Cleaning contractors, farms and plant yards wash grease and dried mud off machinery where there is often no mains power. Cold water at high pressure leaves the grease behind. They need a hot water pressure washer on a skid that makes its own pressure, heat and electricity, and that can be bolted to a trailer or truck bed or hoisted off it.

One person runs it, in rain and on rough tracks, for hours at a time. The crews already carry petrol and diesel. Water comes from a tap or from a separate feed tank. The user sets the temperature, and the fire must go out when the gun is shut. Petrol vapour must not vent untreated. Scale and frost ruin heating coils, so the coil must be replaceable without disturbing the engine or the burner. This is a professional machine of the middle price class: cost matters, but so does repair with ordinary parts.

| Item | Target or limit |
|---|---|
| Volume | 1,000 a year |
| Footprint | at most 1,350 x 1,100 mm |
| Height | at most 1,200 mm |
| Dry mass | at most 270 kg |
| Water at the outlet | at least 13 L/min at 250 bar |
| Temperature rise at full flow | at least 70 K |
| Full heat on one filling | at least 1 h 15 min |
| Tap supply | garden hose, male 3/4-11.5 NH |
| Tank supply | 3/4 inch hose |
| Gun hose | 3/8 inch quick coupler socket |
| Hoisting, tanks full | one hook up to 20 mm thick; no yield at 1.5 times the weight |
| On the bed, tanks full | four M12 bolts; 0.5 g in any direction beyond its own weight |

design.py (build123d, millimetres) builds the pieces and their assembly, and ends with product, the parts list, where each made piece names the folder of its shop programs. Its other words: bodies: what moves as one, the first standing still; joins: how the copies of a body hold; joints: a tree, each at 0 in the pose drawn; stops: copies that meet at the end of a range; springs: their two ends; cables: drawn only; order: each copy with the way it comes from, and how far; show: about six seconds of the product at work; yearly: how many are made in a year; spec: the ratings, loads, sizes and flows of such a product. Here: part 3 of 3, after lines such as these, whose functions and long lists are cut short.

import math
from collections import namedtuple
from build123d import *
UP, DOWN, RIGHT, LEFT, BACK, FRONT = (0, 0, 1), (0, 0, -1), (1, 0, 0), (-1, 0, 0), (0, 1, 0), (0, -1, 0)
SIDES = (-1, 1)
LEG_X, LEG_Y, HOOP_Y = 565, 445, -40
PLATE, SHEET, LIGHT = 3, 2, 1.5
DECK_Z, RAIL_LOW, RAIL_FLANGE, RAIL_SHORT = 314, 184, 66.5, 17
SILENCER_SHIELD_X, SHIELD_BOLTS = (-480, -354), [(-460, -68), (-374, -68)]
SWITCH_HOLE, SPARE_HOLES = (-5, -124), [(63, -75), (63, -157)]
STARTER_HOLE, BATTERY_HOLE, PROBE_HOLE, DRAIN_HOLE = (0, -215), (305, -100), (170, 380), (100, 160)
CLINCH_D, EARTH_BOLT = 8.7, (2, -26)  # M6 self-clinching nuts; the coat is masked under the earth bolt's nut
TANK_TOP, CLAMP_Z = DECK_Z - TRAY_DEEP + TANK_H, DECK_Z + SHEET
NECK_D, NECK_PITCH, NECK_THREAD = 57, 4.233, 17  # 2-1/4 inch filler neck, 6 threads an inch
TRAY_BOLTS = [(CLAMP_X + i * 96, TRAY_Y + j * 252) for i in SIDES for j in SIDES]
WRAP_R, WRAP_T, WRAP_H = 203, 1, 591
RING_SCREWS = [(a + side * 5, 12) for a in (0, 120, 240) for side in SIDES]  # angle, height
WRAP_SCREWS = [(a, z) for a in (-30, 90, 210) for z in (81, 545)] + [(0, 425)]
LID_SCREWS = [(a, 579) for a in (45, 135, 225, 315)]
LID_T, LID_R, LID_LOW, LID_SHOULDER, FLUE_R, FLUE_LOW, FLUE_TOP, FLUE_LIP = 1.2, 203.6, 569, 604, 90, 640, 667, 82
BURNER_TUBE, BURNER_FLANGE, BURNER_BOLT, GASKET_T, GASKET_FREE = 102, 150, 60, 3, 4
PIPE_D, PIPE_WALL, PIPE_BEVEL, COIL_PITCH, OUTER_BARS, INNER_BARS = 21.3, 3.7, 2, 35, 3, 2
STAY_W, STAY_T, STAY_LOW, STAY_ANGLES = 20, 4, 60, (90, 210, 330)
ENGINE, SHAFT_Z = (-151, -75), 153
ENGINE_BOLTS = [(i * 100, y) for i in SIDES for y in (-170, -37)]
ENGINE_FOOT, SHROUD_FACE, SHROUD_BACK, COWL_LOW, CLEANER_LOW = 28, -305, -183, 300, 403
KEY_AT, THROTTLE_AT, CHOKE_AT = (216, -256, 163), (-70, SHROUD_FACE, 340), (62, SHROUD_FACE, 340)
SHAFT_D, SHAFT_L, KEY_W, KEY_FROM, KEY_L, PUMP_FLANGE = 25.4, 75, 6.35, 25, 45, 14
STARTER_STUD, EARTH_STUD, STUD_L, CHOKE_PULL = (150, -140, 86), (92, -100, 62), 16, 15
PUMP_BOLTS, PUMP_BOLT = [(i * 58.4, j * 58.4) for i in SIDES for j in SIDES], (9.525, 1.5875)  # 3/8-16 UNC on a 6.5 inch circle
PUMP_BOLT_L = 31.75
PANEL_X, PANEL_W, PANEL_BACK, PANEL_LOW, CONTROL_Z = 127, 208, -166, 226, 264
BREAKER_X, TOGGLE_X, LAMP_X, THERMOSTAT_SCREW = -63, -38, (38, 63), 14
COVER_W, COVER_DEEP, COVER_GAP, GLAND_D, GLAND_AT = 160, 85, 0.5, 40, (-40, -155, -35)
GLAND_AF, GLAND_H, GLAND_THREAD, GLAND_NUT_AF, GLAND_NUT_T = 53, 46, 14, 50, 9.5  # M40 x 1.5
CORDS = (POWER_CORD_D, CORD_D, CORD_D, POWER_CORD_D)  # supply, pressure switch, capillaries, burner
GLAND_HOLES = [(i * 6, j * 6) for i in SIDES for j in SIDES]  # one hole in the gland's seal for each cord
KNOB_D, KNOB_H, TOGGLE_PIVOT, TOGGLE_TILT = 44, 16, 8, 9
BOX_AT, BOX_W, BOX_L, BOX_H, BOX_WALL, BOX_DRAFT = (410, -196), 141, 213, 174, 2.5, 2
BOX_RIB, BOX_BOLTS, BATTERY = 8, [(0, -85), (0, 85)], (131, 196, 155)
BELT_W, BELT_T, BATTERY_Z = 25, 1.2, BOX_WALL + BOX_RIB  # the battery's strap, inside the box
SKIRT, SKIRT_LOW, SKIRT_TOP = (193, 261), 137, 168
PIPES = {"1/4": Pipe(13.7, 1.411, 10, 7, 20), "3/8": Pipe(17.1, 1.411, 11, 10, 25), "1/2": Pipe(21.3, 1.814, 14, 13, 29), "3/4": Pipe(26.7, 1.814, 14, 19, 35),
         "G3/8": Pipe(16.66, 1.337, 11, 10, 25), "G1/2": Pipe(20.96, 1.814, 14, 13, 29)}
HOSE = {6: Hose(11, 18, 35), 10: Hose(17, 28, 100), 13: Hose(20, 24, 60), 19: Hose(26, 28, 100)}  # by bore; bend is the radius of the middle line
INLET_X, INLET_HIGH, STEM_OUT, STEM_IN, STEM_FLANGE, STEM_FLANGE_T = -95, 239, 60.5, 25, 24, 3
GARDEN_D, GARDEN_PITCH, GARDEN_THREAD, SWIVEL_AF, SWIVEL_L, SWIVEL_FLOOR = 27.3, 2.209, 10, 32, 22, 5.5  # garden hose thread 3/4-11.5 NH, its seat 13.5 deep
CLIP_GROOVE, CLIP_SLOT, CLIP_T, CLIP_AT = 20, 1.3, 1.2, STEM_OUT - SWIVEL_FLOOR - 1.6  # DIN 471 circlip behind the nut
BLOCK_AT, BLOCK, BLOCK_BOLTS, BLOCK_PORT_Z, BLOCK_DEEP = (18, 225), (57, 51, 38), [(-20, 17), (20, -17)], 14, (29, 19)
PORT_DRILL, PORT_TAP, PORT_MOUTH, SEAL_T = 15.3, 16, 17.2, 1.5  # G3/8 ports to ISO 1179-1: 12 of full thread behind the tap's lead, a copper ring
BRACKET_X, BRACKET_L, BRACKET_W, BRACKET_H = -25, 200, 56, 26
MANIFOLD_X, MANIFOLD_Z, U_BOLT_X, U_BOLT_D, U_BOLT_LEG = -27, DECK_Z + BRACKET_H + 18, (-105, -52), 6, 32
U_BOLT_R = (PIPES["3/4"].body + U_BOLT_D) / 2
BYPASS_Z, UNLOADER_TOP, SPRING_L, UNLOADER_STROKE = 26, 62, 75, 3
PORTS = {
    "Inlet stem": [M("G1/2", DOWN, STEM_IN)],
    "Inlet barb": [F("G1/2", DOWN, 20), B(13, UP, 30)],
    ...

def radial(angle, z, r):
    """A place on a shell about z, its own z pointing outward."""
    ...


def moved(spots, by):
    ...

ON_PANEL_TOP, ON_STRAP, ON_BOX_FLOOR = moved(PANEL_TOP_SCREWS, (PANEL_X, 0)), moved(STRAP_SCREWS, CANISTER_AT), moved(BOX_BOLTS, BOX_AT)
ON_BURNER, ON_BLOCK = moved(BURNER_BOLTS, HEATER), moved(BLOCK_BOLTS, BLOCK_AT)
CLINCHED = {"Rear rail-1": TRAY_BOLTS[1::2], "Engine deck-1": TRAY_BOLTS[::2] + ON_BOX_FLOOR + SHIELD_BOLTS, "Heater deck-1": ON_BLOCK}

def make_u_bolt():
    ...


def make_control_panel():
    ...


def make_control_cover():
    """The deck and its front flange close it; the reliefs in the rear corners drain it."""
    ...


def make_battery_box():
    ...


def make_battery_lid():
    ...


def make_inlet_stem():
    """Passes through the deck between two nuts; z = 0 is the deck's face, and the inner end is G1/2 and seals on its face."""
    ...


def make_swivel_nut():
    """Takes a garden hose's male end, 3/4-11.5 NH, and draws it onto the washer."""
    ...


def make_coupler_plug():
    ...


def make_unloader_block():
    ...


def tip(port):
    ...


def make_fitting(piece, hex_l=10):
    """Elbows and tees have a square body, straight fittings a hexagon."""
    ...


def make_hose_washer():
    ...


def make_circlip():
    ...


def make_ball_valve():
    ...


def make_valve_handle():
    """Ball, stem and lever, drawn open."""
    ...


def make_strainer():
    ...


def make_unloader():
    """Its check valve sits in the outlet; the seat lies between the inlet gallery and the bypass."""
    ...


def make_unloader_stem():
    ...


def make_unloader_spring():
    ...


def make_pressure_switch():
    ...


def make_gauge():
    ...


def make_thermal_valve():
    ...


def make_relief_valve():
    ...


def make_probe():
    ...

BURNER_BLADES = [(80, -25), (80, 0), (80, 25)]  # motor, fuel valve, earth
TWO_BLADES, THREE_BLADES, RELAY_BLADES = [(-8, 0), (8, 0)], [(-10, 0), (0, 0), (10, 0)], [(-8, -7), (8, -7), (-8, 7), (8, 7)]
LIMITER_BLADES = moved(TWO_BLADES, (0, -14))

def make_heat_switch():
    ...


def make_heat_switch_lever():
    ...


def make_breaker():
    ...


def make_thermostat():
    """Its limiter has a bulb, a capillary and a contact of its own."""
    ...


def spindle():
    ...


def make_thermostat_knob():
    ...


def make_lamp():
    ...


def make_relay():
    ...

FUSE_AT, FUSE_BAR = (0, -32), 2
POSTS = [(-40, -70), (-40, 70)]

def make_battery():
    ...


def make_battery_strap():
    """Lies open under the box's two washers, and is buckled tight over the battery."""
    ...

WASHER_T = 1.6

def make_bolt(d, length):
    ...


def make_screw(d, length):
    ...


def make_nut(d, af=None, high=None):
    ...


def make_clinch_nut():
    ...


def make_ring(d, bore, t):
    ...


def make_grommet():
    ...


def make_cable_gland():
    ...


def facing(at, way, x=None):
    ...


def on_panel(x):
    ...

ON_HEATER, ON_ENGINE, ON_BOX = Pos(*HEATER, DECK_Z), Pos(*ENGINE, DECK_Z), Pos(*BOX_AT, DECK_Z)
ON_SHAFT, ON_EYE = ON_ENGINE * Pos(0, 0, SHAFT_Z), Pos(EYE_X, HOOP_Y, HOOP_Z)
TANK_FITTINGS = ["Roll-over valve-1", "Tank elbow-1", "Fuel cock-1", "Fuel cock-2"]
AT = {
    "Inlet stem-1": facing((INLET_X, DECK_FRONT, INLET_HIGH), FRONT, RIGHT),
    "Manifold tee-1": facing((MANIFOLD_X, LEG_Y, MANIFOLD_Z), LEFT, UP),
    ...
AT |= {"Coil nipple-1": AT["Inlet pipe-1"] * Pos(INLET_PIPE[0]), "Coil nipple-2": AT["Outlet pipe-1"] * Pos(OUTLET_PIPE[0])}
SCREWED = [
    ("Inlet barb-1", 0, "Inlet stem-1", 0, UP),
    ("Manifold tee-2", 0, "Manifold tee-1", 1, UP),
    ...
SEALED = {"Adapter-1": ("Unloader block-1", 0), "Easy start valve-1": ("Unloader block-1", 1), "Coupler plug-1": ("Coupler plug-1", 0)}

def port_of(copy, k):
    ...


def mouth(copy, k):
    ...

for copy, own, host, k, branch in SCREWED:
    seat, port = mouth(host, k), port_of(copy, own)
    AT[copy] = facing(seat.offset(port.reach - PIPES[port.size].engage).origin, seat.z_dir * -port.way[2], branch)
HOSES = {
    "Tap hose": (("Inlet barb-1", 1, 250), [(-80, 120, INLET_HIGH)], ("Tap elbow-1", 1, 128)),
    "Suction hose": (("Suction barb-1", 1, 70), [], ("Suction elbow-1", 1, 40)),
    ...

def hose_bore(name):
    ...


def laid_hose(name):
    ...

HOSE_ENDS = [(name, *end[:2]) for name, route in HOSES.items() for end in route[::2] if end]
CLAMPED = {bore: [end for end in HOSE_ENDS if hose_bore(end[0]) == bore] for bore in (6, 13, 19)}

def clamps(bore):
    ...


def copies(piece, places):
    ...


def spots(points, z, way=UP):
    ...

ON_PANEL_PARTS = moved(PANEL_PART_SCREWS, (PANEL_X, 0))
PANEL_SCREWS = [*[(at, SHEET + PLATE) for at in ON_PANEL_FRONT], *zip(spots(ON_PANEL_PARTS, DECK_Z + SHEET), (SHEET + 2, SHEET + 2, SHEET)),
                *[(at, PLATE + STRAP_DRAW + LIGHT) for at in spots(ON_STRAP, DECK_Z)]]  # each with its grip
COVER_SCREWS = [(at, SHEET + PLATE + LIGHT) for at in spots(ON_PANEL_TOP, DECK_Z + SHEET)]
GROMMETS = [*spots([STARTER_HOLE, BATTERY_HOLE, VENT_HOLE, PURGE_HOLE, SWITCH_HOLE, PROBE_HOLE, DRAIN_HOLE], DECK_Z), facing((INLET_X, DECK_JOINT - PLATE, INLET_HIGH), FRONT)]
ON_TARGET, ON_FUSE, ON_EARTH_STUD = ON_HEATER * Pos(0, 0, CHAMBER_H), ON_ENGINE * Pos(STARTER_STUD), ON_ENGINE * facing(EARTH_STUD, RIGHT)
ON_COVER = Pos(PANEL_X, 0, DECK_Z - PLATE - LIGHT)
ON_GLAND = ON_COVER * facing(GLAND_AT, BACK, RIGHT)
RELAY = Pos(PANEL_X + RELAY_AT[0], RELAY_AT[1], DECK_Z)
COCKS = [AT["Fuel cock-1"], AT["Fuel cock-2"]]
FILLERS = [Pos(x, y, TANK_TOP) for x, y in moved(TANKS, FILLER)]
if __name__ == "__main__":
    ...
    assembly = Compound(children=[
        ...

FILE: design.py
        AT["Inlet stem-1"] * make_inlet_stem(),  # Inlet stem-1

        AT["Inlet stem-1"] * Pos(0, 0, STEM_OUT - SWIVEL_FLOOR) * make_swivel_nut(),  # Swivel nut-1
        AT["Inlet stem-1"] * Pos(0, 0, CLIP_AT) * make_circlip(),  # Circlip-1
        AT["Inlet stem-1"] * Pos(0, 0, STEM_OUT + STEM_FLANGE_T) * make_hose_washer(),  # Hose washer-1

        *copies(make_nut(PIPES["G1/2"].d, 27, 5), [AT["Inlet stem-1"] * Pos(0, 0, z) for z in (0, -PLATE - 5)]),  # Bulkhead nut
        AT["Inlet stem-1"] * Pos(0, 0, -STEM_IN - 2.25) * make_ring(18.5, 13, 2.5),  # Barb gasket-1
        AT["Inlet barb-1"] * make_fitting("Inlet barb"),  # Inlet barb-1

        *copies(make_fitting("Manifold tee"), [AT["Manifold tee-1"], AT["Manifold tee-2"]]),  # Manifold tee
        *copies(make_ball_valve(), [AT["Ball valve-1"], AT["Ball valve-2"]]),  # Ball valve
        *copies(make_valve_handle(), [AT["Ball valve-1"] * Rot(-90, 0, 0), AT["Ball valve-2"]]),  # Valve handle
        AT["Tank feed barb-1"] * make_fitting("Tank feed barb"),  # Tank feed barb-1
        AT["Bypass barb-1"] * make_fitting("Bypass barb"),  # Bypass barb-1
        AT["Valve elbow-1"] * make_fitting("Valve elbow"),  # Valve elbow-1
        AT["Tap elbow-1"] * make_fitting("Tap elbow"),  # Tap elbow-1
        AT["Long nipple-1"] * make_fitting("Long nipple"),  # Long nipple-1
        AT["Strainer-1"] * make_strainer(),  # Strainer-1
        AT["Suction elbow-1"] * make_fitting("Suction elbow"),  # Suction elbow-1
        *copies(make_u_bolt(), [Pos(x, LEG_Y, MANIFOLD_Z) for x in U_BOLT_X]),  # U-bolt
        AT["Suction barb-1"] * make_fitting("Suction barb"),  # Suction barb-1
        AT["Street tee-1"] * make_fitting("Street tee"),  # Street tee-1
        AT["Gauge-1"] * make_gauge(),  # Gauge-1
        *copies(make_fitting("Hose end"), [AT[f"Hose end-{k}"] for k in (1, 2, 3, 4)]),  # Hose end
        AT["Unloader block-1"] * make_unloader_block(),  # Unloader block-1
        *copies(make_fitting("Adapter"), [AT["Adapter-1"], AT["Adapter-2"]]),  # Adapter
        *copies(make_ring(21, 17, SEAL_T), [mouth(*port).location for port in SEALED.values()]),  # Sealing ring
        AT["Reducing nipple-1"] * make_fitting("Reducing nipple"),  # Reducing nipple-1
        AT["Easy start valve-1"] * make_fitting("Easy start valve", 28),  # Easy start valve-1
        AT["Unloader-1"] * make_unloader(),  # Unloader-1
        AT["Unloader-1"] * make_unloader_stem(),  # Unloader stem-1
        AT["Unloader-1"] * Pos(0, 0, UNLOADER_TOP) * make_unloader_spring(),  # Unloader spring-1
        *copies(make_fitting("Tee"), [AT["Tee-1"], AT["Tee-2"]]),  # Tee
        AT["Pressure switch-1"] * make_pressure_switch(),  # Pressure switch-1
        AT["Street elbow-1"] * make_fitting("Street elbow"),  # Street elbow-1
        AT["Bypass tee-1"] * make_fitting("Bypass tee"),  # Bypass tee-1
        AT["Bypass elbow-1"] * make_fitting("Bypass elbow"),  # Bypass elbow-1
        AT["Bleed elbow-1"] * make_fitting("Bleed elbow"),  # Bleed elbow-1
        AT["Thermal valve-1"] * make_thermal_valve(),  # Thermal valve-1
        AT["Coil elbow-1"] * make_fitting("Coil elbow"),  # Coil elbow-1
        AT["Relief valve-1"] * make_relief_valve(),  # Relief valve-1
        AT["Outlet tee-1"] * make_fitting("Outlet tee"),  # Outlet tee-1
        AT["Probe-1"] * make_probe(),  # Probe-1
        AT["Coupler plug-1"] * make_coupler_plug(),  # Coupler plug-1
        laid_hose("Tap hose"),  # Tap hose-1
        laid_hose("Suction hose"),  # Suction hose-1
        laid_hose("Bypass hose"),  # Bypass hose-1
        laid_hose("Bleed hose"),  # Bleed hose-1
        laid_hose("Drain hose"),  # Drain hose-1
        laid_hose("Pump hose"),  # Pump hose-1
        laid_hose("Coil hose"),  # Coil hose-1
        laid_hose("Petrol line"),  # Petrol line-1
        laid_hose("Vent line"),  # Vent line-1
        laid_hose("Purge line"),  # Purge line-1
        laid_hose("Diesel line"),  # Diesel line-1
        laid_hose("Return line"),  # Return line-1
        *clamps(6),  # Hose clamp 6
        *clamps(13),  # Hose clamp 13
        *clamps(19),  # Hose clamp 19
        Pos(PANEL_X, 0, DECK_Z) * make_control_panel(),  # Control panel-1
        *copies(make_grommet(), GROMMETS),  # Grommet
        ON_COVER * make_control_cover(),  # Control cover-1
        ON_GLAND * make_cable_gland(),  # Cable gland-1
        ON_GLAND * Pos(0, 0, -LIGHT - GLAND_NUT_T) * make_nut(GLAND_D, GLAND_NUT_AF, GLAND_NUT_T),  # Gland nut-1
        on_panel(BREAKER_X) * make_breaker(),  # Breaker-1
        on_panel(BREAKER_X) * Pos(0, 0, SHEET) * make_nut(10, 13, 3),  # Breaker nut-1
        on_panel(TOGGLE_X) * make_heat_switch(),  # Heat switch-1
        on_panel(TOGGLE_X) * Pos(0, 0, TOGGLE_PIVOT) * Rot(0, -TOGGLE_TILT, 0) * make_heat_switch_lever(),  # Heat switch lever-1
        on_panel(TOGGLE_X) * Pos(0, 0, SHEET) * make_nut(12, 14, 2.5),  # Switch nut-1
        on_panel(0) * make_thermostat(),  # Thermostat-1
        on_panel(0) * spindle(),  # Thermostat spindle-1
        on_panel(0) * make_thermostat_knob(),  # Thermostat knob-1
        *copies(make_lamp(), map(on_panel, LAMP_X)),  # Lamp
        *copies(make_nut(8, 10, 2), [on_panel(x) * Pos(0, 0, -2) for x in LAMP_X]),  # Lamp nut
        RELAY * make_relay(),  # Relay-1
        ON_BOX * make_battery_box(),  # Battery box-1
        ON_BOX * Pos(0, 0, BATTERY_Z) * make_battery(),  # Battery-1
        ON_BOX * make_battery_strap(),  # Battery strap-1
        ON_BOX * make_battery_lid(),  # Battery lid-1
        *copies(make_bolt(10, 45), spots(moved(ENGINE_BOLTS, ENGINE), DECK_Z - PLATE, DOWN)),  # Engine bolt
        *copies(make_nut(10), spots(moved(ENGINE_BOLTS, ENGINE), DECK_Z + ENGINE_FOOT)),  # Engine nut
        *copies(make_bolt(PUMP_BOLT[0], PUMP_BOLT_L), [ON_SHAFT * facing((x, PUMP_FLANGE, z), BACK) for x, z in PUMP_BOLTS]),  # Pump bolt
        *copies(make_bolt(6, 12), spots(TRAY_BOLTS, CLAMP_Z + PLATE) + spots(ON_BOX_FLOOR, DECK_Z + BOX_WALL + BELT_T + WASHER_T) + spots([EARTH_BOLT], DECK_Z) + spots(SHIELD_BOLTS, CLAMP_Z + PLATE)),  # Deck bolt
        *copies(make_bolt(6, 16), spots(ON_BURNER, DECK_Z - PLATE - GASKET_T - 4, DOWN)),  # Burner bolt
        *copies(make_bolt(6, 50), spots(ON_BLOCK, DECK_Z + BLOCK[2])),  # Block bolt
        *copies(make_clinch_nut(), spots(sum(CLINCHED.values(), []), DECK_Z - PLATE, DOWN) + spots(ON_BURNER, DECK_Z)),  # Clinch nut
        *copies(make_ring(18, 6.4, WASHER_T), spots(ON_BOX_FLOOR, DECK_Z + BOX_WALL + BELT_T)),  # Washer
        *copies(make_nut(6), spots([(x, LEG_Y + side * U_BOLT_R) for x in U_BOLT_X for side in SIDES], DECK_Z + BRACKET_H - PLATE, DOWN)),  # U-bolt nut
        facing((*EARTH_BOLT, DECK_Z - PLATE), DOWN) * make_nut(6),  # Earth nut-1
        *copies(make_screw(5, 8), [ON_HEATER * radial(*at, WRAP_R) for at in RING_SCREWS + WRAP_SCREWS]),  # Short screw
        *copies(make_screw(5, 10), [ON_HEATER * radial(*at, LID_R + LID_T) for at in LID_SCREWS]),  # Lid screw
        *copies(make_screw(5, 12), [at for at, _ in PANEL_SCREWS]),  # Panel screw
        *copies(make_screw(5, 16), [at for at, _ in COVER_SCREWS]),  # Cover screw
        *copies(make_nut(5), [at * facing((0, 0, -grip), DOWN) for at, grip in PANEL_SCREWS + COVER_SCREWS]),  # Panel nut
        *copies(make_screw(4, 6), [on_panel(side * THERMOSTAT_SCREW) * Pos(0, 0, SHEET) for side in SIDES]),  # Thermostat screw
    ])


def each(piece, count, first=1):
    return [f"{piece}-{k}" for k in range(first, first + count)]


def made(material, finish, *pieces):
    return {piece: {"folder": piece.lower().replace(" ", "_").replace("-", "_"), "material": material, "finish": finish} for piece in pieces}


def thread(male, d, pitch, start, end):
    return {"male": male, "d": d, "pitch": pitch, "from": list(start), "to": list(end)}


def pipe_threads(piece):
    return [thread(p.kind == "M", *PIPES[p.size][:2], tip(p), tip(p) - Vector(p.way) * (PIPES[p.size].engage + 1)) for p in PORTS.get(piece, []) if p.kind in "MF"]


def point(place, local=(0, 0, 0)):
    return list((place * Pos(local)).position)


ENGINE_NAME = "V-twin petrol engine 614 cc, 13.4 kW, governed to 3400 rpm, 1 inch shaft, 12 V starter, 20 A charging, guarded silencer"
PUMP_NAME = "triplex plunger pump 15.1 L/min, 276 bar, 3400 rpm, 1 inch hollow shaft"
UNLOADER_NAME, VALVE_NAME = "trapped-pressure unloader valve 1/2 NPT, 350 bar, set to 276 bar", "ball valve 3/4 NPT, female, lever, DN 20, 30 bar"
SWITCH_NAME, COCK_NAME = "toggle switch M12, on-off, 12 V 15 A", "push-in fuel cock, quarter turn, 1/4 inch hose, with dip tube and screen"
THERMOSTAT_NAME = "twin capillary thermostat 30-99 C, changeover, with fail-safe limiter (thermal cut-out 115 C, manual reset), 16 A, capillaries 2000 mm"
BRASS, STEEL, ZINC, INOX = ("brass", "brass"), ("steel", "zinc steel"), ("zinc steel", "zinc steel"), ("stainless steel", "steel")
BLACK, RUBBER, FIBRE, BLANKET = ("PA6", "black plastic"), ("rubber NBR", "black rubber"), ("ceramic fibre", "white"), ("ceramic fibre felt", "white")
BOUGHT = {  # name, material, finish, grams
    "Engine": (ENGINE_NAME, "cast aluminium", "aluminium", 37000), "Engine shroud": (ENGINE_NAME, "pressed steel", "#c9ccd0 paint", 4000),
    "Air cleaner": (ENGINE_NAME, "PP", "grey plastic", 900), "Engine shaft": (ENGINE_NAME, "forged steel", "steel"),
    "Key switch": (ENGINE_NAME, "zinc", "chrome"), "Throttle lever": (ENGINE_NAME, *BLACK), "Choke knob": (ENGINE_NAME, *BLACK),
    "Shaft key": ("square key 1/4 x 1-3/4 inch", "steel C45", "steel"),
    "Pump": (PUMP_NAME, "cast aluminium", "aluminium", 6500), "Pump head": (PUMP_NAME, *BRASS, 3500), "Pump crankshaft": (PUMP_NAME, "forged steel", "steel"),
    "Burner": ("oil burner 12 V DC 15 A, 104 kW, with fuel pump, valve, igniter and flame cell", "cast aluminium", "dark grey paint", 9500),
    "Burner gasket": ("burner flange gasket 4 mm", *BLANKET, 20), "Insulation can": ("vacuum-formed chamber liner, 1260 C", *FIBRE, 4200),
    "Insulation cap": ("vacuum-formed chamber cap, 1260 C", *FIBRE, 500), "Target": ("vacuum-formed target disc 206 x 70, 1260 C", *FIBRE, 700),
    **{name: ("die-cut pad of 25 mm blanket, 75 wide, 1260 C", *BLANKET, 8) for name in ("Inlet packing", "Outlet packing")},
    "Rope": ("rope seal 5/8 x 39 inch", "glass fibre felt", "white", 110),  # knitted glass yarn, as soft as felt
    "Target washer": ("large washer ISO7093 M8, 24 x 2, stainless", *INOX), "Circlip": ("shaft circlip DIN 471 21 x 1.2, groove 20 x 1.3", "stainless spring steel 301", "steel"),
    "Pump bolt": ("hexagon bolt 3/8-16 UNC x 1-1/4 inch, grade 5", *STEEL), "Fuse": ("terminal fuse 30 A, 58 V DC, on its holder for an M8 stud", "copper", "black plastic", 60),
    "Fuel filter": ("fuel filter and water separator 1/4 NPT", "aluminium", "aluminium", 400),
    "Filler neck": ("spin-weld filler neck 2-1/4 inch with fill tube and 2 mm bleed hole", "HDPE", "black plastic"), "Tank bushing": ("tank bushing for a 13 mm hole", *RUBBER),
    "Petrol cap": ("fuel cap 2-1/4 inch with gasket, sealed", "HDPE", "black plastic"), "Diesel cap": ("fuel cap 2-1/4 inch with gasket and vent", "HDPE", "black plastic"),
    "Tank elbow": ("push-in tank elbow, 1/4 inch hose", *ZINC), "Roll-over valve": ("push-in roll-over vent valve with float, 1/4 inch hose", *BLACK),
    "Fuel cock": (COCK_NAME, *ZINC), "Fuel cock handle": (COCK_NAME, *BLACK), "Canister": ("carbon canister 390 cc with tank, purge and air ports", *BLACK, 250),
    "Tank pad": ("self-adhesive strip of soft NBR sponge 16 x 10, cut to length", "foam", "black rubber"),
    "Coil nipple": ("seamless pipe nipple 1/2 x 1-1/2 inch, schedule 80, one end 1/2 NPT (ASME B1.20.1), one end bevelled", "mild steel S235", "steel"),
    "Barb gasket": ("flat gasket for G1/2, 18.5 x 13 x 2.5", "rubber EPDM", "black rubber"),  # drawn free; the barb squeezes it to 2
    "Battery strap": ("battery tie-down strap 25 mm with two eyelets and cam buckle", "polyester webbing", "black", 60),
    "Hose washer": ("garden hose washer with locking tabs", "rubber EPDM", "black rubber"), "Bulkhead nut": ("lock nut G1/2", *BRASS),
    "Inlet barb": ("hose barb G1/2 female with flat seat, 1/2 inch hose", *BRASS), "Manifold tee": ("street tee 3/4 NPT", *BRASS),
    "Ball valve": (VALVE_NAME, "brass", "nickel", 260), "Valve handle": (VALVE_NAME, "stainless steel", "red", 70),
    "Tank feed barb": ("hose barb 3/4 NPT, 3/4 inch hose", *BRASS), "Bypass barb": ("hose barb 3/4 NPT, 1/2 inch hose", *BRASS),
    "Valve elbow": ("male elbow 3/4 NPT", *BRASS), "Tap elbow": ("barb elbow 3/4 NPT, 1/2 inch hose", *BRASS), "Long nipple": ("long nipple 3/4 NPT x 3 inch", *BRASS),
    "Strainer": ("Y strainer 3/4 NPT, 80 mesh", *BLACK), "Suction elbow": ("barb elbow 3/4 NPT, 3/4 inch hose", *BRASS), "Suction barb": ("hose barb 1/2 NPT, 3/4 inch hose", *BRASS),
    "Street tee": ("street tee 3/8 x 1/4 x 3/8 NPT, 400 bar", *INOX), "Gauge": ("pressure gauge 63, 0 to 400 bar, back entry 1/4 NPT", *INOX, 200),
    "Hose end": ("swivel crimp fitting 3/8 NPT male, 3/8 inch hose, 372 bar", *INOX), "Reducing nipple": ("hex nipple 1/2 x 3/8 NPT, 400 bar", *INOX),
    "Easy start valve": ("easy-start valve G3/8, 350 bar", *BRASS),
    "Adapter": ("adapter 1/2 NPT x G3/8, 400 bar", *INOX), "Sealing ring": ("sealing ring DIN 7603 A 17 x 21 x 1.5, copper", "copper", "copper"),
    "Unloader": (UNLOADER_NAME, *BRASS), "Unloader stem": (UNLOADER_NAME, *INOX),
    "Unloader spring": (UNLOADER_NAME, "spring steel", "blue paint", 110), "Tee": ("tee 3/8 NPT, 400 bar", *INOX),
    "Pressure switch": ("pressure switch 3/8 NPT, 350 bar, changeover at 25 bar, 15 A", "brass", "grey plastic", 300),
    "Street elbow": ("street elbow 1/2 x 3/8 NPT, 400 bar", *INOX), "Bypass tee": ("branch tee 1/2 x 3/8 NPT", *BRASS),
    "Bypass elbow": ("barb elbow 3/8 NPT, 1/2 inch hose", *BRASS), "Bleed elbow": ("barb elbow 3/8 NPT, 1/4 inch hose", *BRASS),
    "Thermal valve": ("thermal relief valve 1/2 NPT, 63 C", *BRASS), "Coil elbow": ("elbow 1/2 NPT female x 3/8 male, 400 bar", *INOX),
    "Relief valve": ("relief valve 3/8 NPT, set to 330 bar", *BRASS), "Outlet tee": ("tee 1/2 NPT, 400 bar", *INOX),
    "Probe": ("thermostat probe with two bare bulbs, in a 1/2 NPT compression fitting, 350 bar", *INOX),  # the bulbs come on the capillaries, and go in after the fitting
    **{name: (f"{name.lower()}, reinforced, bore {hose_bore(name)}, cut to length", *RUBBER) for name in HOSES},
    **{name: (f"{name.lower()}, 3/8 inch, two wire braids, 372 bar, 120 C, least bend radius 90", *RUBBER) for name in ("Pump hose", "Coil hose")},
    **{name: (f"{name.lower()}, low-permeation fuel hose, bore 6, in a reflective sleeve", *RUBBER) for name in ("Petrol line", "Purge line")},
    **{f"Hose clamp {bore}": (f"worm-drive hose clamp {HOSE[bore].outside} mm", *INOX) for bore in CLAMPED},
    "Breaker": ("push-button circuit breaker 20 A, 32 V DC", *BLACK), "Breaker nut": ("panel nut M10x1", "brass", "nickel"),
    "Heat switch": (SWITCH_NAME, "brass", "nickel", 20), "Heat switch lever": (SWITCH_NAME, "brass", "chrome"), "Switch nut": ("panel nut M12x1", "brass", "nickel"),
    "Thermostat": (THERMOSTAT_NAME, *ZINC, 70), "Thermostat spindle": (THERMOSTAT_NAME, *ZINC), "Thermostat knob": ("push-on knob 44 mm with spring clip, for a 6 mm D shaft", *BLACK),
    "Lamp": ("red LED light 12 V DC with leads, M8x0.75", "PC", "red plastic"), "Lamp nut": ("panel nut M8x0.75", "brass", "nickel"),
    "Cable gland": ("cable gland M40 x 1.5 with a seal for two cords of 10 mm and two of 7 mm, nylon, IP66", *BLACK), "Gland nut": ("lock nut M40 x 1.5, nylon", *BLACK),
    "Grommet": ("rubber grommet for a 32 mm hole in 3 mm sheet, bore 24", *RUBBER), "Washer": ("large or penny washer ISO7093 M6, 18 x 1.6, zinc steel", *STEEL),
    "Relay": ("relay 12 V DC, 40 A, with mounting ears", *BLACK, 35), "Battery": ("lead-acid starter battery 12 V 32 Ah, group U1", "PP", "black plastic", 8000),
}
STANDARD = {"Engine bolt": "ISO4017 M10x45", "Engine nut": "ISO7040 M10", "Deck bolt": "ISO4017 M6x12", "Burner bolt": "ISO4017 M6x16",
            "Block bolt": "ISO4017 M6x50", "U-bolt nut": "ISO7040 M6", "Earth nut": "ISO7040 M6", "Panel screw": "ISO7045 M5x12", "Cover screw": "ISO7045 M5x16",
            "Panel nut": "ISO7040 M5", "Stud nut": "ISO7040 M8", "Thermostat screw": "ISO7045 M4x6", "Clinch nut": "CLINCH M6"}
STANDARD_INOX = {"Short screw": "ISO7045 M5x8", "Lid screw": "ISO7045 M5x10", "Target bolt": "ISO4017 M8x50", "Target nut": "ISO4032 M8"}

THREADS = {
    "Engine": [*[thread(False, *PUMP_BOLT, (x, 0, SHAFT_Z + z), (x, -22, SHAFT_Z + z)) for x, z in PUMP_BOLTS],
               *[thread(True, 8, 1.25, at, Vector(at) + Vector(way) * STUD_L) for at, way in [(STARTER_STUD, DOWN), (EARTH_STUD, RIGHT)]]],
    "Pump bolt": [thread(True, *PUMP_BOLT, (0, 0, 0), (0, 0, -PUMP_BOLT_L))], "Filler neck": [thread(True, NECK_D, NECK_PITCH, (0, 0, 6), (0, 0, 26))],
    **{cap: [thread(False, NECK_D, NECK_PITCH, (0, 0, 0), (0, 0, NECK_THREAD))] for cap in ("Petrol cap", "Diesel cap")},
    "Bulkhead nut": [thread(False, *PIPES["G1/2"][:2], (0, 0, 0), (0, 0, 5))],
    "Breaker": [thread(True, 10, 1, (0, 0, 0), (0, 0, 11))], "Breaker nut": [thread(False, 10, 1, (0, 0, 0), (0, 0, 3))],
    "Heat switch": [thread(True, 12, 1, (0, 0, 0), (0, 0, 12))], "Switch nut": [thread(False, 12, 1, (0, 0, 0), (0, 0, 2.5))],
    "Lamp": [thread(True, 8, 0.75, (0, 0, SHEET), (0, 0, -16))], "Lamp nut": [thread(False, 8, 0.75, (0, 0, 0), (0, 0, 2))],
    "Cable gland": [thread(True, GLAND_D, 1.5, (0, 0, 0), (0, 0, -GLAND_THREAD))], "Gland nut": [thread(False, GLAND_D, 1.5, (0, 0, 0), (0, 0, GLAND_NUT_T))],
    "Thermostat": [thread(False, 4, 0.7, (0, side * THERMOSTAT_SCREW, 0), (0, side * THERMOSTAT_SCREW, -6)) for side in SIDES],
}
PAINT = "#b9bdc2 paint"

PIECES = {
    **made("mild steel S235", PAINT, "Rear loop half", "Front loop", "Hoop", "Side rail", "Rear rail", "Engine deck", "Heater deck", "Deck rib", "Foot", "Eye plate", "Eye cheek", "Eye pin",
           "Tank shield", "Battery shield", "Silencer shield", "Manifold bracket", "Seat ring", "Tank tray", "Tank clamp", "Canister strap", "Control panel", "Control cover"),
    **made("mild steel S235", "steel", "Outer coil", "Inner coil", "Crossover", "Inlet pipe", "Outlet pipe", "Coil stay"),  # the pipe is seamless A106 grade B, yield 240 MPa
    **made("mild steel S235", "zinc steel", "U-bolt"),
    **made("stainless steel 304", "stainless steel", "Wrap", "Fire chamber", "Spacer", "Baffle", "Gas sleeve", "Lid", "Rain cap"),
    **made("stainless steel 303", "stainless steel", "Coupler plug"),
    **made("brass C360", "brass", "Inlet stem", "Swivel nut", "Unloader block"),
    **made("HDPE", "light grey plastic", "Fuel tank"),  # fluorinated after moulding, so that petrol does not seep through the wall
    **made("PP", "grey plastic", "Battery box", "Battery lid"),
    **{piece: dict(zip(("bought", "material", "finish", "grams"), row), threads=pipe_threads(piece) + THREADS.get(piece, [])) for piece, row in BOUGHT.items()},
    **{piece: {"bought": name} for piece, name in STANDARD.items()},
    **{piece: {"bought": name, "material": "stainless steel", "finish": "stainless steel"} for piece, name in STANDARD_INOX.items()},
}
for name in [*HOSES, "Circlip", "Battery strap"]:
    PIECES[name]["flexible"] = True

RAILS, HALVES, CHEEKS, STAYS, RIBS = each("Side rail", 2), each("Rear loop half", 2), each("Eye cheek", 2), each("Coil stay", 6), each("Deck rib", 2)
SPACERS = each("Spacer", len(WRAP_SCREWS))
OUTER, INNER = each("Outer coil", OUTER_BARS), each("Inner coil", INNER_BARS)
PIPE_RUN = ["Coil nipple-1", "Inlet pipe-1", *OUTER[::-1], "Crossover-1", *INNER, "Outlet pipe-1", "Coil nipple-2"]
WELDS = [  # MIG on the frame, TIG on the coil and the stainless pieces, spin welds on the tanks
    HALVES, *zip(HALVES, RAILS), *[(half, "Rear rail-1") for half in HALVES],
    *[(rail, other) for rail in RAILS for other in ("Engine deck-1", "Hoop-1", "Front loop-1")], ("Front loop-1", "Hoop-1"),
    *[("Heater deck-1", other) for other in (RAILS[0], "Rear rail-1", "Engine deck-1", "Tank shield-1", "Battery shield-1", "Seat ring-1", *RIBS)], *[(rib, "Rear rail-1") for rib in RIBS],
    *zip(each("Foot", 4), ["Front loop-1", "Front loop-1", *HALVES]), ("Manifold bracket-1", "Rear rail-1"), ("Eye plate-1", "Hoop-1"),
    *[(cheek, other) for cheek in CHEEKS for other in ("Hoop-1", "Eye plate-1", "Eye pin-1")],
    *[("Fire chamber-1", spacer) for spacer in SPACERS], ("Rain cap-1", "Lid-1"),
    *zip(PIPE_RUN, PIPE_RUN[1:]), *[(stay, other) for stays, helix in [(STAYS[:3], OUTER), (STAYS[3:], INNER)] for stay in stays for other in (*helix, "Baffle-1")],
    ("Gas sleeve-1", "Baffle-1"), ("Target nut-1", "Target bolt-1"),
    *zip(each("Filler neck", 2), each("Fuel tank", 2)),
]
NUT_SEATS = [sheet for sheet, at in CLINCHED.items() for _ in at] + ["Heater deck-1"] * len(ON_BURNER)
NUTS = each("Clinch nut", len(NUT_SEATS))
JOINS = [
    *[[nut, sheet, "press"] for nut, sheet in zip(NUTS, NUT_SEATS)],
    *[[*pair, "weld"] for pair in WELDS],
    *[[bushing, other, "press"] for others in (2 * each("Fuel tank", 2), TANK_FITTINGS) for bushing, other in zip(each("Tank bushing", 4), others)],
    *[[f"{name}-1", copy, "crimp" if port_of(copy, k).kind == "C" else "press"] for name, copy, k in HOSE_ENDS],  # barbs are drawn without their ridges
    *[[clamp, f"{end[0]}-1", "clamp"] for bore, ends in CLAMPED.items() for clamp, end in zip(each(f"Hose clamp {bore}", len(ends)), ends)],
    *[[pad, "Tank clamp-1", "glue"] for pad in each("Tank pad", 2)],
    ["Battery strap-1", "Battery-1", "tie"], ["Battery lid-1", "Battery box-1", "snap"], ["Circlip-1", "Inlet stem-1", "snap"],
    *[[f"{end} packing-1", f"{end} pipe-1", "press"] for end in ("Inlet", "Outlet")],
    ["Insulation cap-1", "Baffle-1", "rests"], ["Thermostat knob-1", "Thermostat spindle-1", "press"],
    ["Hose washer-1", "Swivel nut-1", "press"],  # its tabs also catch behind the thread
]


def put(pieces, way, travel=None, **more):
    pieces = [pieces] if isinstance(pieces, str) else pieces
    return {"put": pieces, **({"from": list(way), "travel": travel} if travel else {"path": [list(move) for move in way]}), **more}


def group(name, first, *steps):
    return {"group": name, "steps": [{"put": [first] if isinstance(first, str) else first}, *steps]}


def screw_in(*copies):
    """Each fitting goes in along the port that takes it."""
    hosts = {copy: mouth(host, k).z_dir for copy, _, host, k, _ in SCREWED}
    mates = {"Ball valve-1": ["Valve handle-1"], "Ball valve-2": ["Valve handle-2"], "Unloader-1": ["Unloader stem-1", "Unloader spring-1"]}
    rings = {copy: [[ring]] for copy, ring in zip(SEALED, each("Sealing ring", len(SEALED)))} | {"Inlet barb-1": [["Barb gasket-1"]]}
    return [put(pieces, hosts[copy], 60) for copy in copies for pieces in [*rings.get(copy, []), [copy, *mates.get(copy, [])]]]


def from_around(pieces, places):
    return [put(piece, Plane(radial(*at, 0)).z_dir, 30) for piece, at in zip(pieces, places)]


def stayed(stays):
    return from_around(stays, [(angle, 0) for angle in STAY_ANGLES])


def between(first, last):
    names = [row[0] for row in SCREWED]
    return names[names.index(first):names.index(last) + 1]


ORDER = [
    {"put": ["Rear rail-1"]}, put(NUTS[:2], DOWN, 20), put(HALVES[0], RIGHT, 600), put(HALVES[1], LEFT, 600), put(RAILS[0], FRONT, 100), put(RAILS[1], FRONT, 100),
    group("heater deck", "Heater deck-1", put(NUTS[8:10], DOWN, 20), put(NUTS[10:], UP, 20), put(RIBS, DOWN, 70)), put("@heater deck", FRONT, 900),
    group("engine deck", "Engine deck-1", put(NUTS[2:8], DOWN, 20)), put("@engine deck", FRONT, 400), put("Seat ring-1", UP, 60), put("Battery shield-1", UP, 40),
    put("Hoop-1", UP, 100), put("Front loop-1", FRONT, 450),
    put(each("Foot", 2), BACK, 60), put(each("Foot", 2, 3), FRONT, 60), put(CHEEKS, DOWN, 90), put("Eye pin-1", RIGHT, 60), put("Eye plate-1", UP, 40),
    put("Tank shield-1", LEFT, 60), put("Manifold bracket-1", UP, 60),
    put(each("Grommet", 7), UP, 30), put("Grommet-8", FRONT, 30), put("Tank tray-1", UP, 270),
    *[step for k, fuel in [(1, "Petrol"), (2, "Diesel")] for step in (
        group(f"tank {k}", f"Fuel tank-{k}", put(f"Filler neck-{k}", UP, 40), put(f"{fuel} cap-1", UP, 30), put([f"Tank bushing-{k}", f"Tank bushing-{k + 2}"], UP, 30)), put(f"@tank {k}", UP, 270))],
    group("clamp", "Tank clamp-1", put(each("Tank pad", 2), DOWN, 20)), put("@clamp", UP, 40),
    *[put(each("Deck bolt", 4)[k::2], [(0, 0, 30), (0, -100 * side, 0), (0, 0, 800)]) for k, side in enumerate(SIDES)],
    put("Silencer shield-1", UP, 40), put(each("Deck bolt", 2, 8), [(0, 0, 30), (0, -100, 0), (0, 0, 800)]),
    put("Deck bolt-7", UP, 30), put("Earth nut-1", DOWN, 30), put(TANK_FITTINGS[:2], UP, 40), *[put([f"Fuel cock-{k}", f"Fuel cock handle-{k}"], UP, 260) for k in (1, 2)],
    put("Canister-1", DOWN, 80), put("Canister strap-1", DOWN, 80), put(each("Panel screw", 2, 8), UP, 30), put(each("Panel nut", 2, 8), DOWN, 30),
    group("chamber", "Fire chamber-1", *from_around(SPACERS, WRAP_SCREWS), put("Insulation can-1", UP, 620), put("Wrap-1", UP, 620), *from_around(each("Short screw", 7, 7), WRAP_SCREWS)),
    put("@chamber", UP, 620), *from_around(each("Short screw", 6), RING_SCREWS),
    put("Burner gasket-1", DOWN, 30), put("Burner-1", [(0, 0, -60), (0, -100, 0), (0, 0, -290)]),
    put(each("Burner bolt", 2), [(0, 0, -52), (-110, 0, 0)]), put(each("Burner bolt", 2, 3), DOWN, 250), *screw_in("Fuel filter-1"),
    group("outer helix", OUTER[0], *[put(length, UP, 200) for length in OUTER[1:]], put("Crossover-1", DOWN, 60), put("Inlet pipe-1", UP, 100), put("Coil nipple-1", LEFT, 60), *stayed(STAYS[:3])),
    group("coil", INNER[0], *[put(length, UP, 200) for length in INNER[1:]], put("Outlet pipe-1", UP, 100), put("Coil nipple-2", RIGHT, 60), *stayed(STAYS[3:]),
          put("Baffle-1", UP, 60), put("Gas sleeve-1", DOWN, 560), put("@outer helix", DOWN, 560),
          put("Target-1", DOWN, 560), put("Target washer-1", DOWN, 560), put("Target bolt-1", DOWN, 600), put("Target nut-1", UP, 20),
          put("Inlet packing-1", LEFT, 90), put("Outlet packing-1", RIGHT, 90)),
    put("@coil", UP, 620), put("Insulation cap-1", UP, 60), put("Rope-1", UP, 60),
    group("lid", "Lid-1", put("Rain cap-1", UP, 80)), put("@lid", UP, 100), *from_around(each("Lid screw", 4), LID_SCREWS),
    *screw_in(*between("Coil elbow-1", "Coupler plug-1")),
    group("inlet", "Inlet stem-1", put("Swivel nut-1", BACK, 110), put("Circlip-1", BACK, 90), put("Hose washer-1", FRONT, 30), put("Bulkhead nut-1", BACK, 40)),
    put("@inlet", FRONT, 60), put("Bulkhead nut-2", BACK, 40), *screw_in("Inlet barb-1"),
    group("manifold", "Manifold tee-1", *screw_in(*between("Manifold tee-2", "Suction elbow-1"))), put("@manifold", UP, 100),
    put(each("U-bolt", 2), UP, 60), put(each("U-bolt nut", 2)[:1] + ["U-bolt nut-3"], [(0, 0, -11.5), (0, -60, 0)]), put(["U-bolt nut-2", "U-bolt nut-4"], [(0, 0, -11.5), (0, 60, 0)]),
    group("bypass", "Bypass tee-1", *screw_in("Bypass elbow-1", "Bleed elbow-1")),  # on the unloader, the upper elbow could not turn past the spring
    group("unloader", ["Unloader-1", "Unloader stem-1", "Unloader spring-1"], *screw_in(*between("Reducing nipple-1", "Hose end-3")), put("@bypass", RIGHT, 60), *screw_in("Thermal valve-1")),
    group("block", "Unloader block-1", put(each("Block bolt", 2), UP, 60), *screw_in("Adapter-1", "Easy start valve-1"), put("@unloader", UP, 40)), put("@block", UP, 60),
    group("panel", "Control panel-1", put("Breaker-1", BACK, 30), put("Breaker nut-1", FRONT, 30), put(["Heat switch-1", "Heat switch lever-1"], BACK, 40), put("Switch nut-1", FRONT, 40),
          put(["Thermostat-1", "Thermostat spindle-1"], BACK, 30), put(each("Thermostat screw", 2), FRONT, 30), put("Thermostat knob-1", FRONT, 30),
          put(each("Lamp", 2), FRONT, 40), put(each("Lamp nut", 2), BACK, 40), put("Relay-1", DOWN, 30), put(each("Panel screw", 3, 5), UP, 30), put(each("Panel nut", 3, 5), DOWN, 40)),
    put("@panel", FRONT, 160), put(each("Cover screw", 4), UP, 30),
    group("cover", "Control cover-1", put("Cable gland-1", BACK, 30), put("Gland nut-1", FRONT, 30)), put("@cover", DOWN, 120), put(each("Panel nut", 4, 10), DOWN, 100),
    put(each("Panel screw", 4), FRONT, 30), put(each("Panel nut", 4), BACK, 40),
    group("power", ["Engine-1", "Engine shroud-1", "Air cleaner-1", "Key switch-1", "Throttle lever-1", "Choke knob-1", "Engine shaft-1"],
          put("Fuse-1", DOWN, 30), put("Stud nut-1", DOWN, 30), put("Stud nut-2", RIGHT, 30), put("Shaft key-1", UP, 20),
          put(["Pump-1", "Pump head-1", "Pump crankshaft-1"], BACK, 100), put(each("Pump bolt", 4)[::2], [(0, 35, 0), (0, 0, -60)]), put(each("Pump bolt", 4)[1::2], [(0, 35, 0), (0, 0, 60)]), *screw_in(*between("Suction barb-1", "Hose end-1"))),
    put("@power", [(0, 0, 40), (0, -200, 0)]), put(each("Engine bolt", 4), DOWN, 60), put(each("Engine nut", 2), [(0, 0, 16), (-60, 0, 0)]), put(each("Engine nut", 2, 3), [(0, 0, 16), (60, 0, 0)]),
    put("Battery box-1", UP, 60), put(each("Washer", 2), UP, 220), put(each("Deck bolt", 2, 5), UP, 220), put("Battery-1", UP, 200),
    {"put": ["Battery strap-1"], "in_place": "tied"}, put("Battery lid-1", UP, 110),  # the open strap goes in with the washers, and is buckled here
    *[{"put": [f"{name}-1"], "in_place": "threaded"} for name in HOSES],  # the two pressure hoses come with their swivel ends crimped on, and are screwed in by these
    *[{"put": [clamp], "along": f"{end[0]}-1"} for bore, ends in CLAMPED.items() for clamp, end in zip(each(f"Hose clamp {bore}", len(ends)), ends)],
]


def wire(d, colour, *points):
    path = [Vector(p) for p in points]
    return {"d": d, "finish": f"{colour} plastic", "through": [["frame", list(p), list((path[min(k + 1, len(path) - 1)] - path[max(k - 1, 0)]).normalized())] for k, p in enumerate(path)]}


def lead(place, spot, z):
    """A terminal's tip, and a point straight behind it."""
    return [point(place, (*spot, z)), point(place, (*spot, z - 10))]


def link(colour, start, end, *between, d=2.5):
    return wire(d, colour, *start, *between, *end[::-1])


def battery_cable(colour, post, side, stud):
    x, y = BATTERY_HOLE[0], BATTERY_HOLE[1] + side * 5
    inside = [(*post, BATTERY_Z + BATTERY[2] + 16), (-62, post[1], BOX_H + 8), (-81, post[1], BOX_H - 2), (-85, post[1], SKIRT_LOW)]
    return wire(7, colour, *[point(ON_BOX, p) for p in inside], (x + 18, y - 10, DECK_Z + 70), (x, y, DECK_Z), (x - 40, y - 5, DECK_Z - 75), (60, y - 5, DECK_Z - 75),
                (side * 5, -160, 280), (STARTER_HOLE[0] + side * 4, STARTER_HOLE[1] - 3, DECK_Z), *stud[::-1])


# Wiring: starter cables 16 mm2, the burner's circuit 4 mm2, the rest 1.5 mm2
# Each lead ends in a crimped lug or receptacle, booted where it is live, and is tied to the frame; lugs, boots and ties are left out
POWER_D = 4
BREAKER_IN, BREAKER_OUT = (lead(on_panel(BREAKER_X), spot, -39) for spot in TWO_BLADES)
SWITCH_IN, SWITCH_OUT = (lead(on_panel(TOGGLE_X), spot, -27) for spot in TWO_BLADES)
STAT_HEAT, STAT_COMMON, STAT_HOT = (lead(on_panel(0), spot, -37) for spot in THREE_BLADES)
LIMITER_IN, LIMITER_OUT = (lead(on_panel(0), spot, -37) for spot in LIMITER_BLADES)
RELAY_30, RELAY_86, RELAY_87, RELAY_85 = (lead(RELAY, spot, -33) for spot in RELAY_BLADES)
MOTOR, FUEL_VALVE, BURNER_EARTH = (lead(AT["Burner-1"], spot, -167) for spot in BURNER_BLADES)
LAMP_PLUS, LAMP_MINUS = ([lead(on_panel(x), (side * 1.6, 0), -23) for x in LAMP_X] for side in SIDES)
EARTH, FRAME_EARTH = lead(Pos(*ON_PANEL_PARTS[2], DECK_Z), (0, 0), -9), lead(Pos(*EARTH_BOLT, DECK_Z), (0, 0), -11)
STARTER, FUSED, ENGINE_EARTH = lead(ON_FUSE, (0, 0), 1 - STUD_L), lead(ON_FUSE, FUSE_AT, -25), lead(ON_EARTH_STUD * Rot(180, 0, 0), (0, 0), 1 - STUD_L)
KEY_ON = [point(ON_ENGINE, (216, -184, 90)), point(ON_ENGINE, (200, -160, 70))]
MOUTHS = [[point(ON_GLAND, (*hole, z)) for z in (GLAND_H + 5, GLAND_H, -GLAND_THREAD)] for hole in GLAND_HOLES]
FROM_ENGINE = [(STARTER_HOLE[0], STARTER_HOLE[1] + 5, DECK_Z), (0, -205, 299), (0, -170, 285), (0, -104, 280), (12, -76, 280), (41, -64, 280), (69, -76, 280), *MOUTHS[0]]
TO_BURNER = [*MOUTHS[3][::-1], (97, -74, 254), (120, -64, 200), (250, -20, 180), (400, 100, 130)]
TO_PROBE = [*MOUTHS[2][::-1], (112, -76, 262), (134, -70, 205), (165, 180, 270), (*PROBE_HOLE, DECK_Z - 25), (*PROBE_HOLE, DECK_Z + 25), (250, 405, 700)]
SWITCH_CORD = [point(AT["Pressure switch-1"], (62, 0, 0)), (22, 42, 324), (52, -5, 319), (50, -70, 319), (8, -98, 325), (*SWITCH_HOLE, DECK_Z + 8), (*SWITCH_HOLE, DECK_Z - 10), (20, -105, 290), (60, -82, 268), *MOUTHS[1]]
WIRES = [
    battery_cable("red", POSTS[1], 1, STARTER), battery_cable("black", POSTS[0], -1, ENGINE_EARTH),
    link("red", FUSED, BREAKER_IN, *FROM_ENGINE, d=POWER_D), link("red", BREAKER_OUT, RELAY_30, d=POWER_D),
    link("black", ENGINE_EARTH, EARTH, *FROM_ENGINE, d=POWER_D), link("green", ENGINE_EARTH, FRAME_EARTH, *FROM_ENGINE[:3], (0, -80, 215), (2, -45, 198), (*EARTH_BOLT, 230), d=POWER_D),
    link("yellow", KEY_ON, SWITCH_IN, *FROM_ENGINE), link("yellow", SWITCH_OUT, RELAY_86), link("black", RELAY_85, EARTH),
    link("red", RELAY_87, MOTOR, *TO_BURNER, d=POWER_D), link("orange", STAT_HEAT, LIMITER_IN), link("orange", LIMITER_OUT, FUEL_VALVE, *TO_BURNER), link("black", EARTH, BURNER_EARTH, *TO_BURNER, d=POWER_D),
    *[wire(d, "black", *run) for d, run in zip(CORDS, (FROM_ENGINE, SWITCH_CORD, TO_PROBE, TO_BURNER))],  # the sheaths that the gland seals on
    link("blue", SWITCH_CORD, RELAY_87), link("brown", SWITCH_CORD, STAT_COMMON), link("red", SWITCH_CORD, LAMP_PLUS[0]),
    link("red", STAT_HOT, LAMP_PLUS[1]), *[link("black", minus, EARTH) for minus in LAMP_MINUS],
    *[wire(1.5, "grey", point(on_panel(0), (x, 14, -30)), *TO_PROBE, (400, 402, 830), (520, 320, 862), point(AT["Probe-1"], (x / 4, 0, 14))) for x in (-6, 6)],  # capillaries
]


def hinge(name, at, axis, span=None, **more):
    return {"name": name, "type": "hinge", "on": "frame", "moves": name, "at": at, "axis": list(axis), **({"range": span} if span else {}), **more}


def slide(*given, **more):
    return hinge(*given, type="slide", **more)


product = {
    "name": "Hot water pressure washer, skid mounted",
    "yearly": 1000,
    "pieces": PIECES,
    "bodies": {"frame": ["Rear rail-1"], "crank": ["Engine shaft-1", "Shaft key-1", "Pump crankshaft-1"], "key": ["Key switch-1"], "throttle": ["Throttle lever-1"],
               "heat": ["Heat switch lever-1"], "temperature": ["Thermostat spindle-1", "Thermostat knob-1"], "tank valve": ["Valve handle-1"], "tap valve": ["Valve handle-2"],
               "unloader": ["Unloader stem-1"], "swivel": ["Swivel nut-1", "Hose washer-1"], "choke": ["Choke knob-1"],
               "petrol cap": ["Petrol cap-1"], "diesel cap": ["Diesel cap-1"], "petrol cock": ["Fuel cock handle-1"], "diesel cock": ["Fuel cock handle-2"]},
    "joins": JOINS,

    "joints": [
        hinge("crank", point(ON_SHAFT), BACK),
        hinge("key", point(ON_ENGINE, KEY_AT), BACK, [0, 90]),
        hinge("throttle", point(ON_ENGINE, THROTTLE_AT), BACK, [0, 50], holds_by=["Throttle lever-1", "Engine shroud-1"]),
        hinge("heat", point(on_panel(TOGGLE_X), (0, 0, TOGGLE_PIVOT)), LEFT, [0, 2 * TOGGLE_TILT]),
        hinge("temperature", point(on_panel(0)), BACK, [0, 270]),
        hinge("tank valve", point(AT["Ball valve-1"]), UP, [0, 90]),
        hinge("tap valve", point(AT["Ball valve-2"]), DOWN, [0, 90]),
        *[hinge(f"{fuel} cock", point(at), DOWN, [0, 90]) for fuel, at in zip(("petrol", "diesel"), COCKS)],
        hinge("swivel", point(AT["Inlet stem-1"]), BACK),
        slide("unloader", point(AT["Unloader-1"]), DOWN, [0, UNLOADER_STROKE]),
        slide("choke", point(ON_ENGINE, CHOKE_AT), FRONT, [0, CHOKE_PULL], holds_by=["Choke knob-1", "Engine shroud-1"]),
        *[hinge(f"{fuel} cap", point(at), UP, [0, round(360 * NECK_THREAD / NECK_PITCH)], type="screw", pitch=NECK_PITCH, comes_out=True) for fuel, at in zip(("petrol", "diesel"), FILLERS)],
    ],
    "stops": [{"joint": "unloader", "at": at, "between": ["Unloader stem-1", "Unloader-1"]} for at in (0, UNLOADER_STROKE)],
    "springs": [{"copy": "Unloader spring-1", "from": ["frame", point(AT["Unloader-1"], (0, 0, UNLOADER_TOP))], "to": ["unloader", point(AT["Unloader-1"], (0, 0, UNLOADER_TOP + SPRING_L))]}],
    "cables": WIRES,
    "order": ORDER,
    "show": [{"move": {"tap valve": 90}, "seconds": 0.6}, {"move": {"tap valve": 0, "swivel": 360}, "seconds": 0.8}, {"move": {"key": 90, "throttle": 50, "choke": CHOKE_PULL}, "seconds": 0.8},
             {"move": {"key": 45, "choke": 0, "crank": 720}, "seconds": 0.8}, {"move": {"heat": 2 * TOGGLE_TILT, "temperature": 200, "crank": 1800}, "seconds": 1.4, "steady": True},
             {"move": {"unloader": UNLOADER_STROKE, "crank": 2520}, "seconds": 0.8, "steady": True}, {"light": True, "seconds": 1}],

    "spec": {"size": [1200, 957, 1040], "grams": 241000, "volts": 12, "watts": 200,
             "loads": [{"on": "Eye pin-1", "newtons": 3200, "way": list(UP)}, *[{"in": copy, "bar": 276} for copy in (OUTER[0], INNER[0], "Unloader block-1", "Coupler plug-1")]],
             # The flow is given from the swivel to the coupler plug's port; the plug's 8 mm bore runs on from there to its nose
             "flows": [{"of": "water", "bar": 5, "in": point(AT["Inlet stem-1"], (0, 0, STEM_OUT - 3)), "out": point(AT["Coupler plug-1"], (0, 0, PORT_TAP)),
                        "open": {"tap valve": 0}, "shut": {"tap valve": 90}, "bore": 6}]},
}
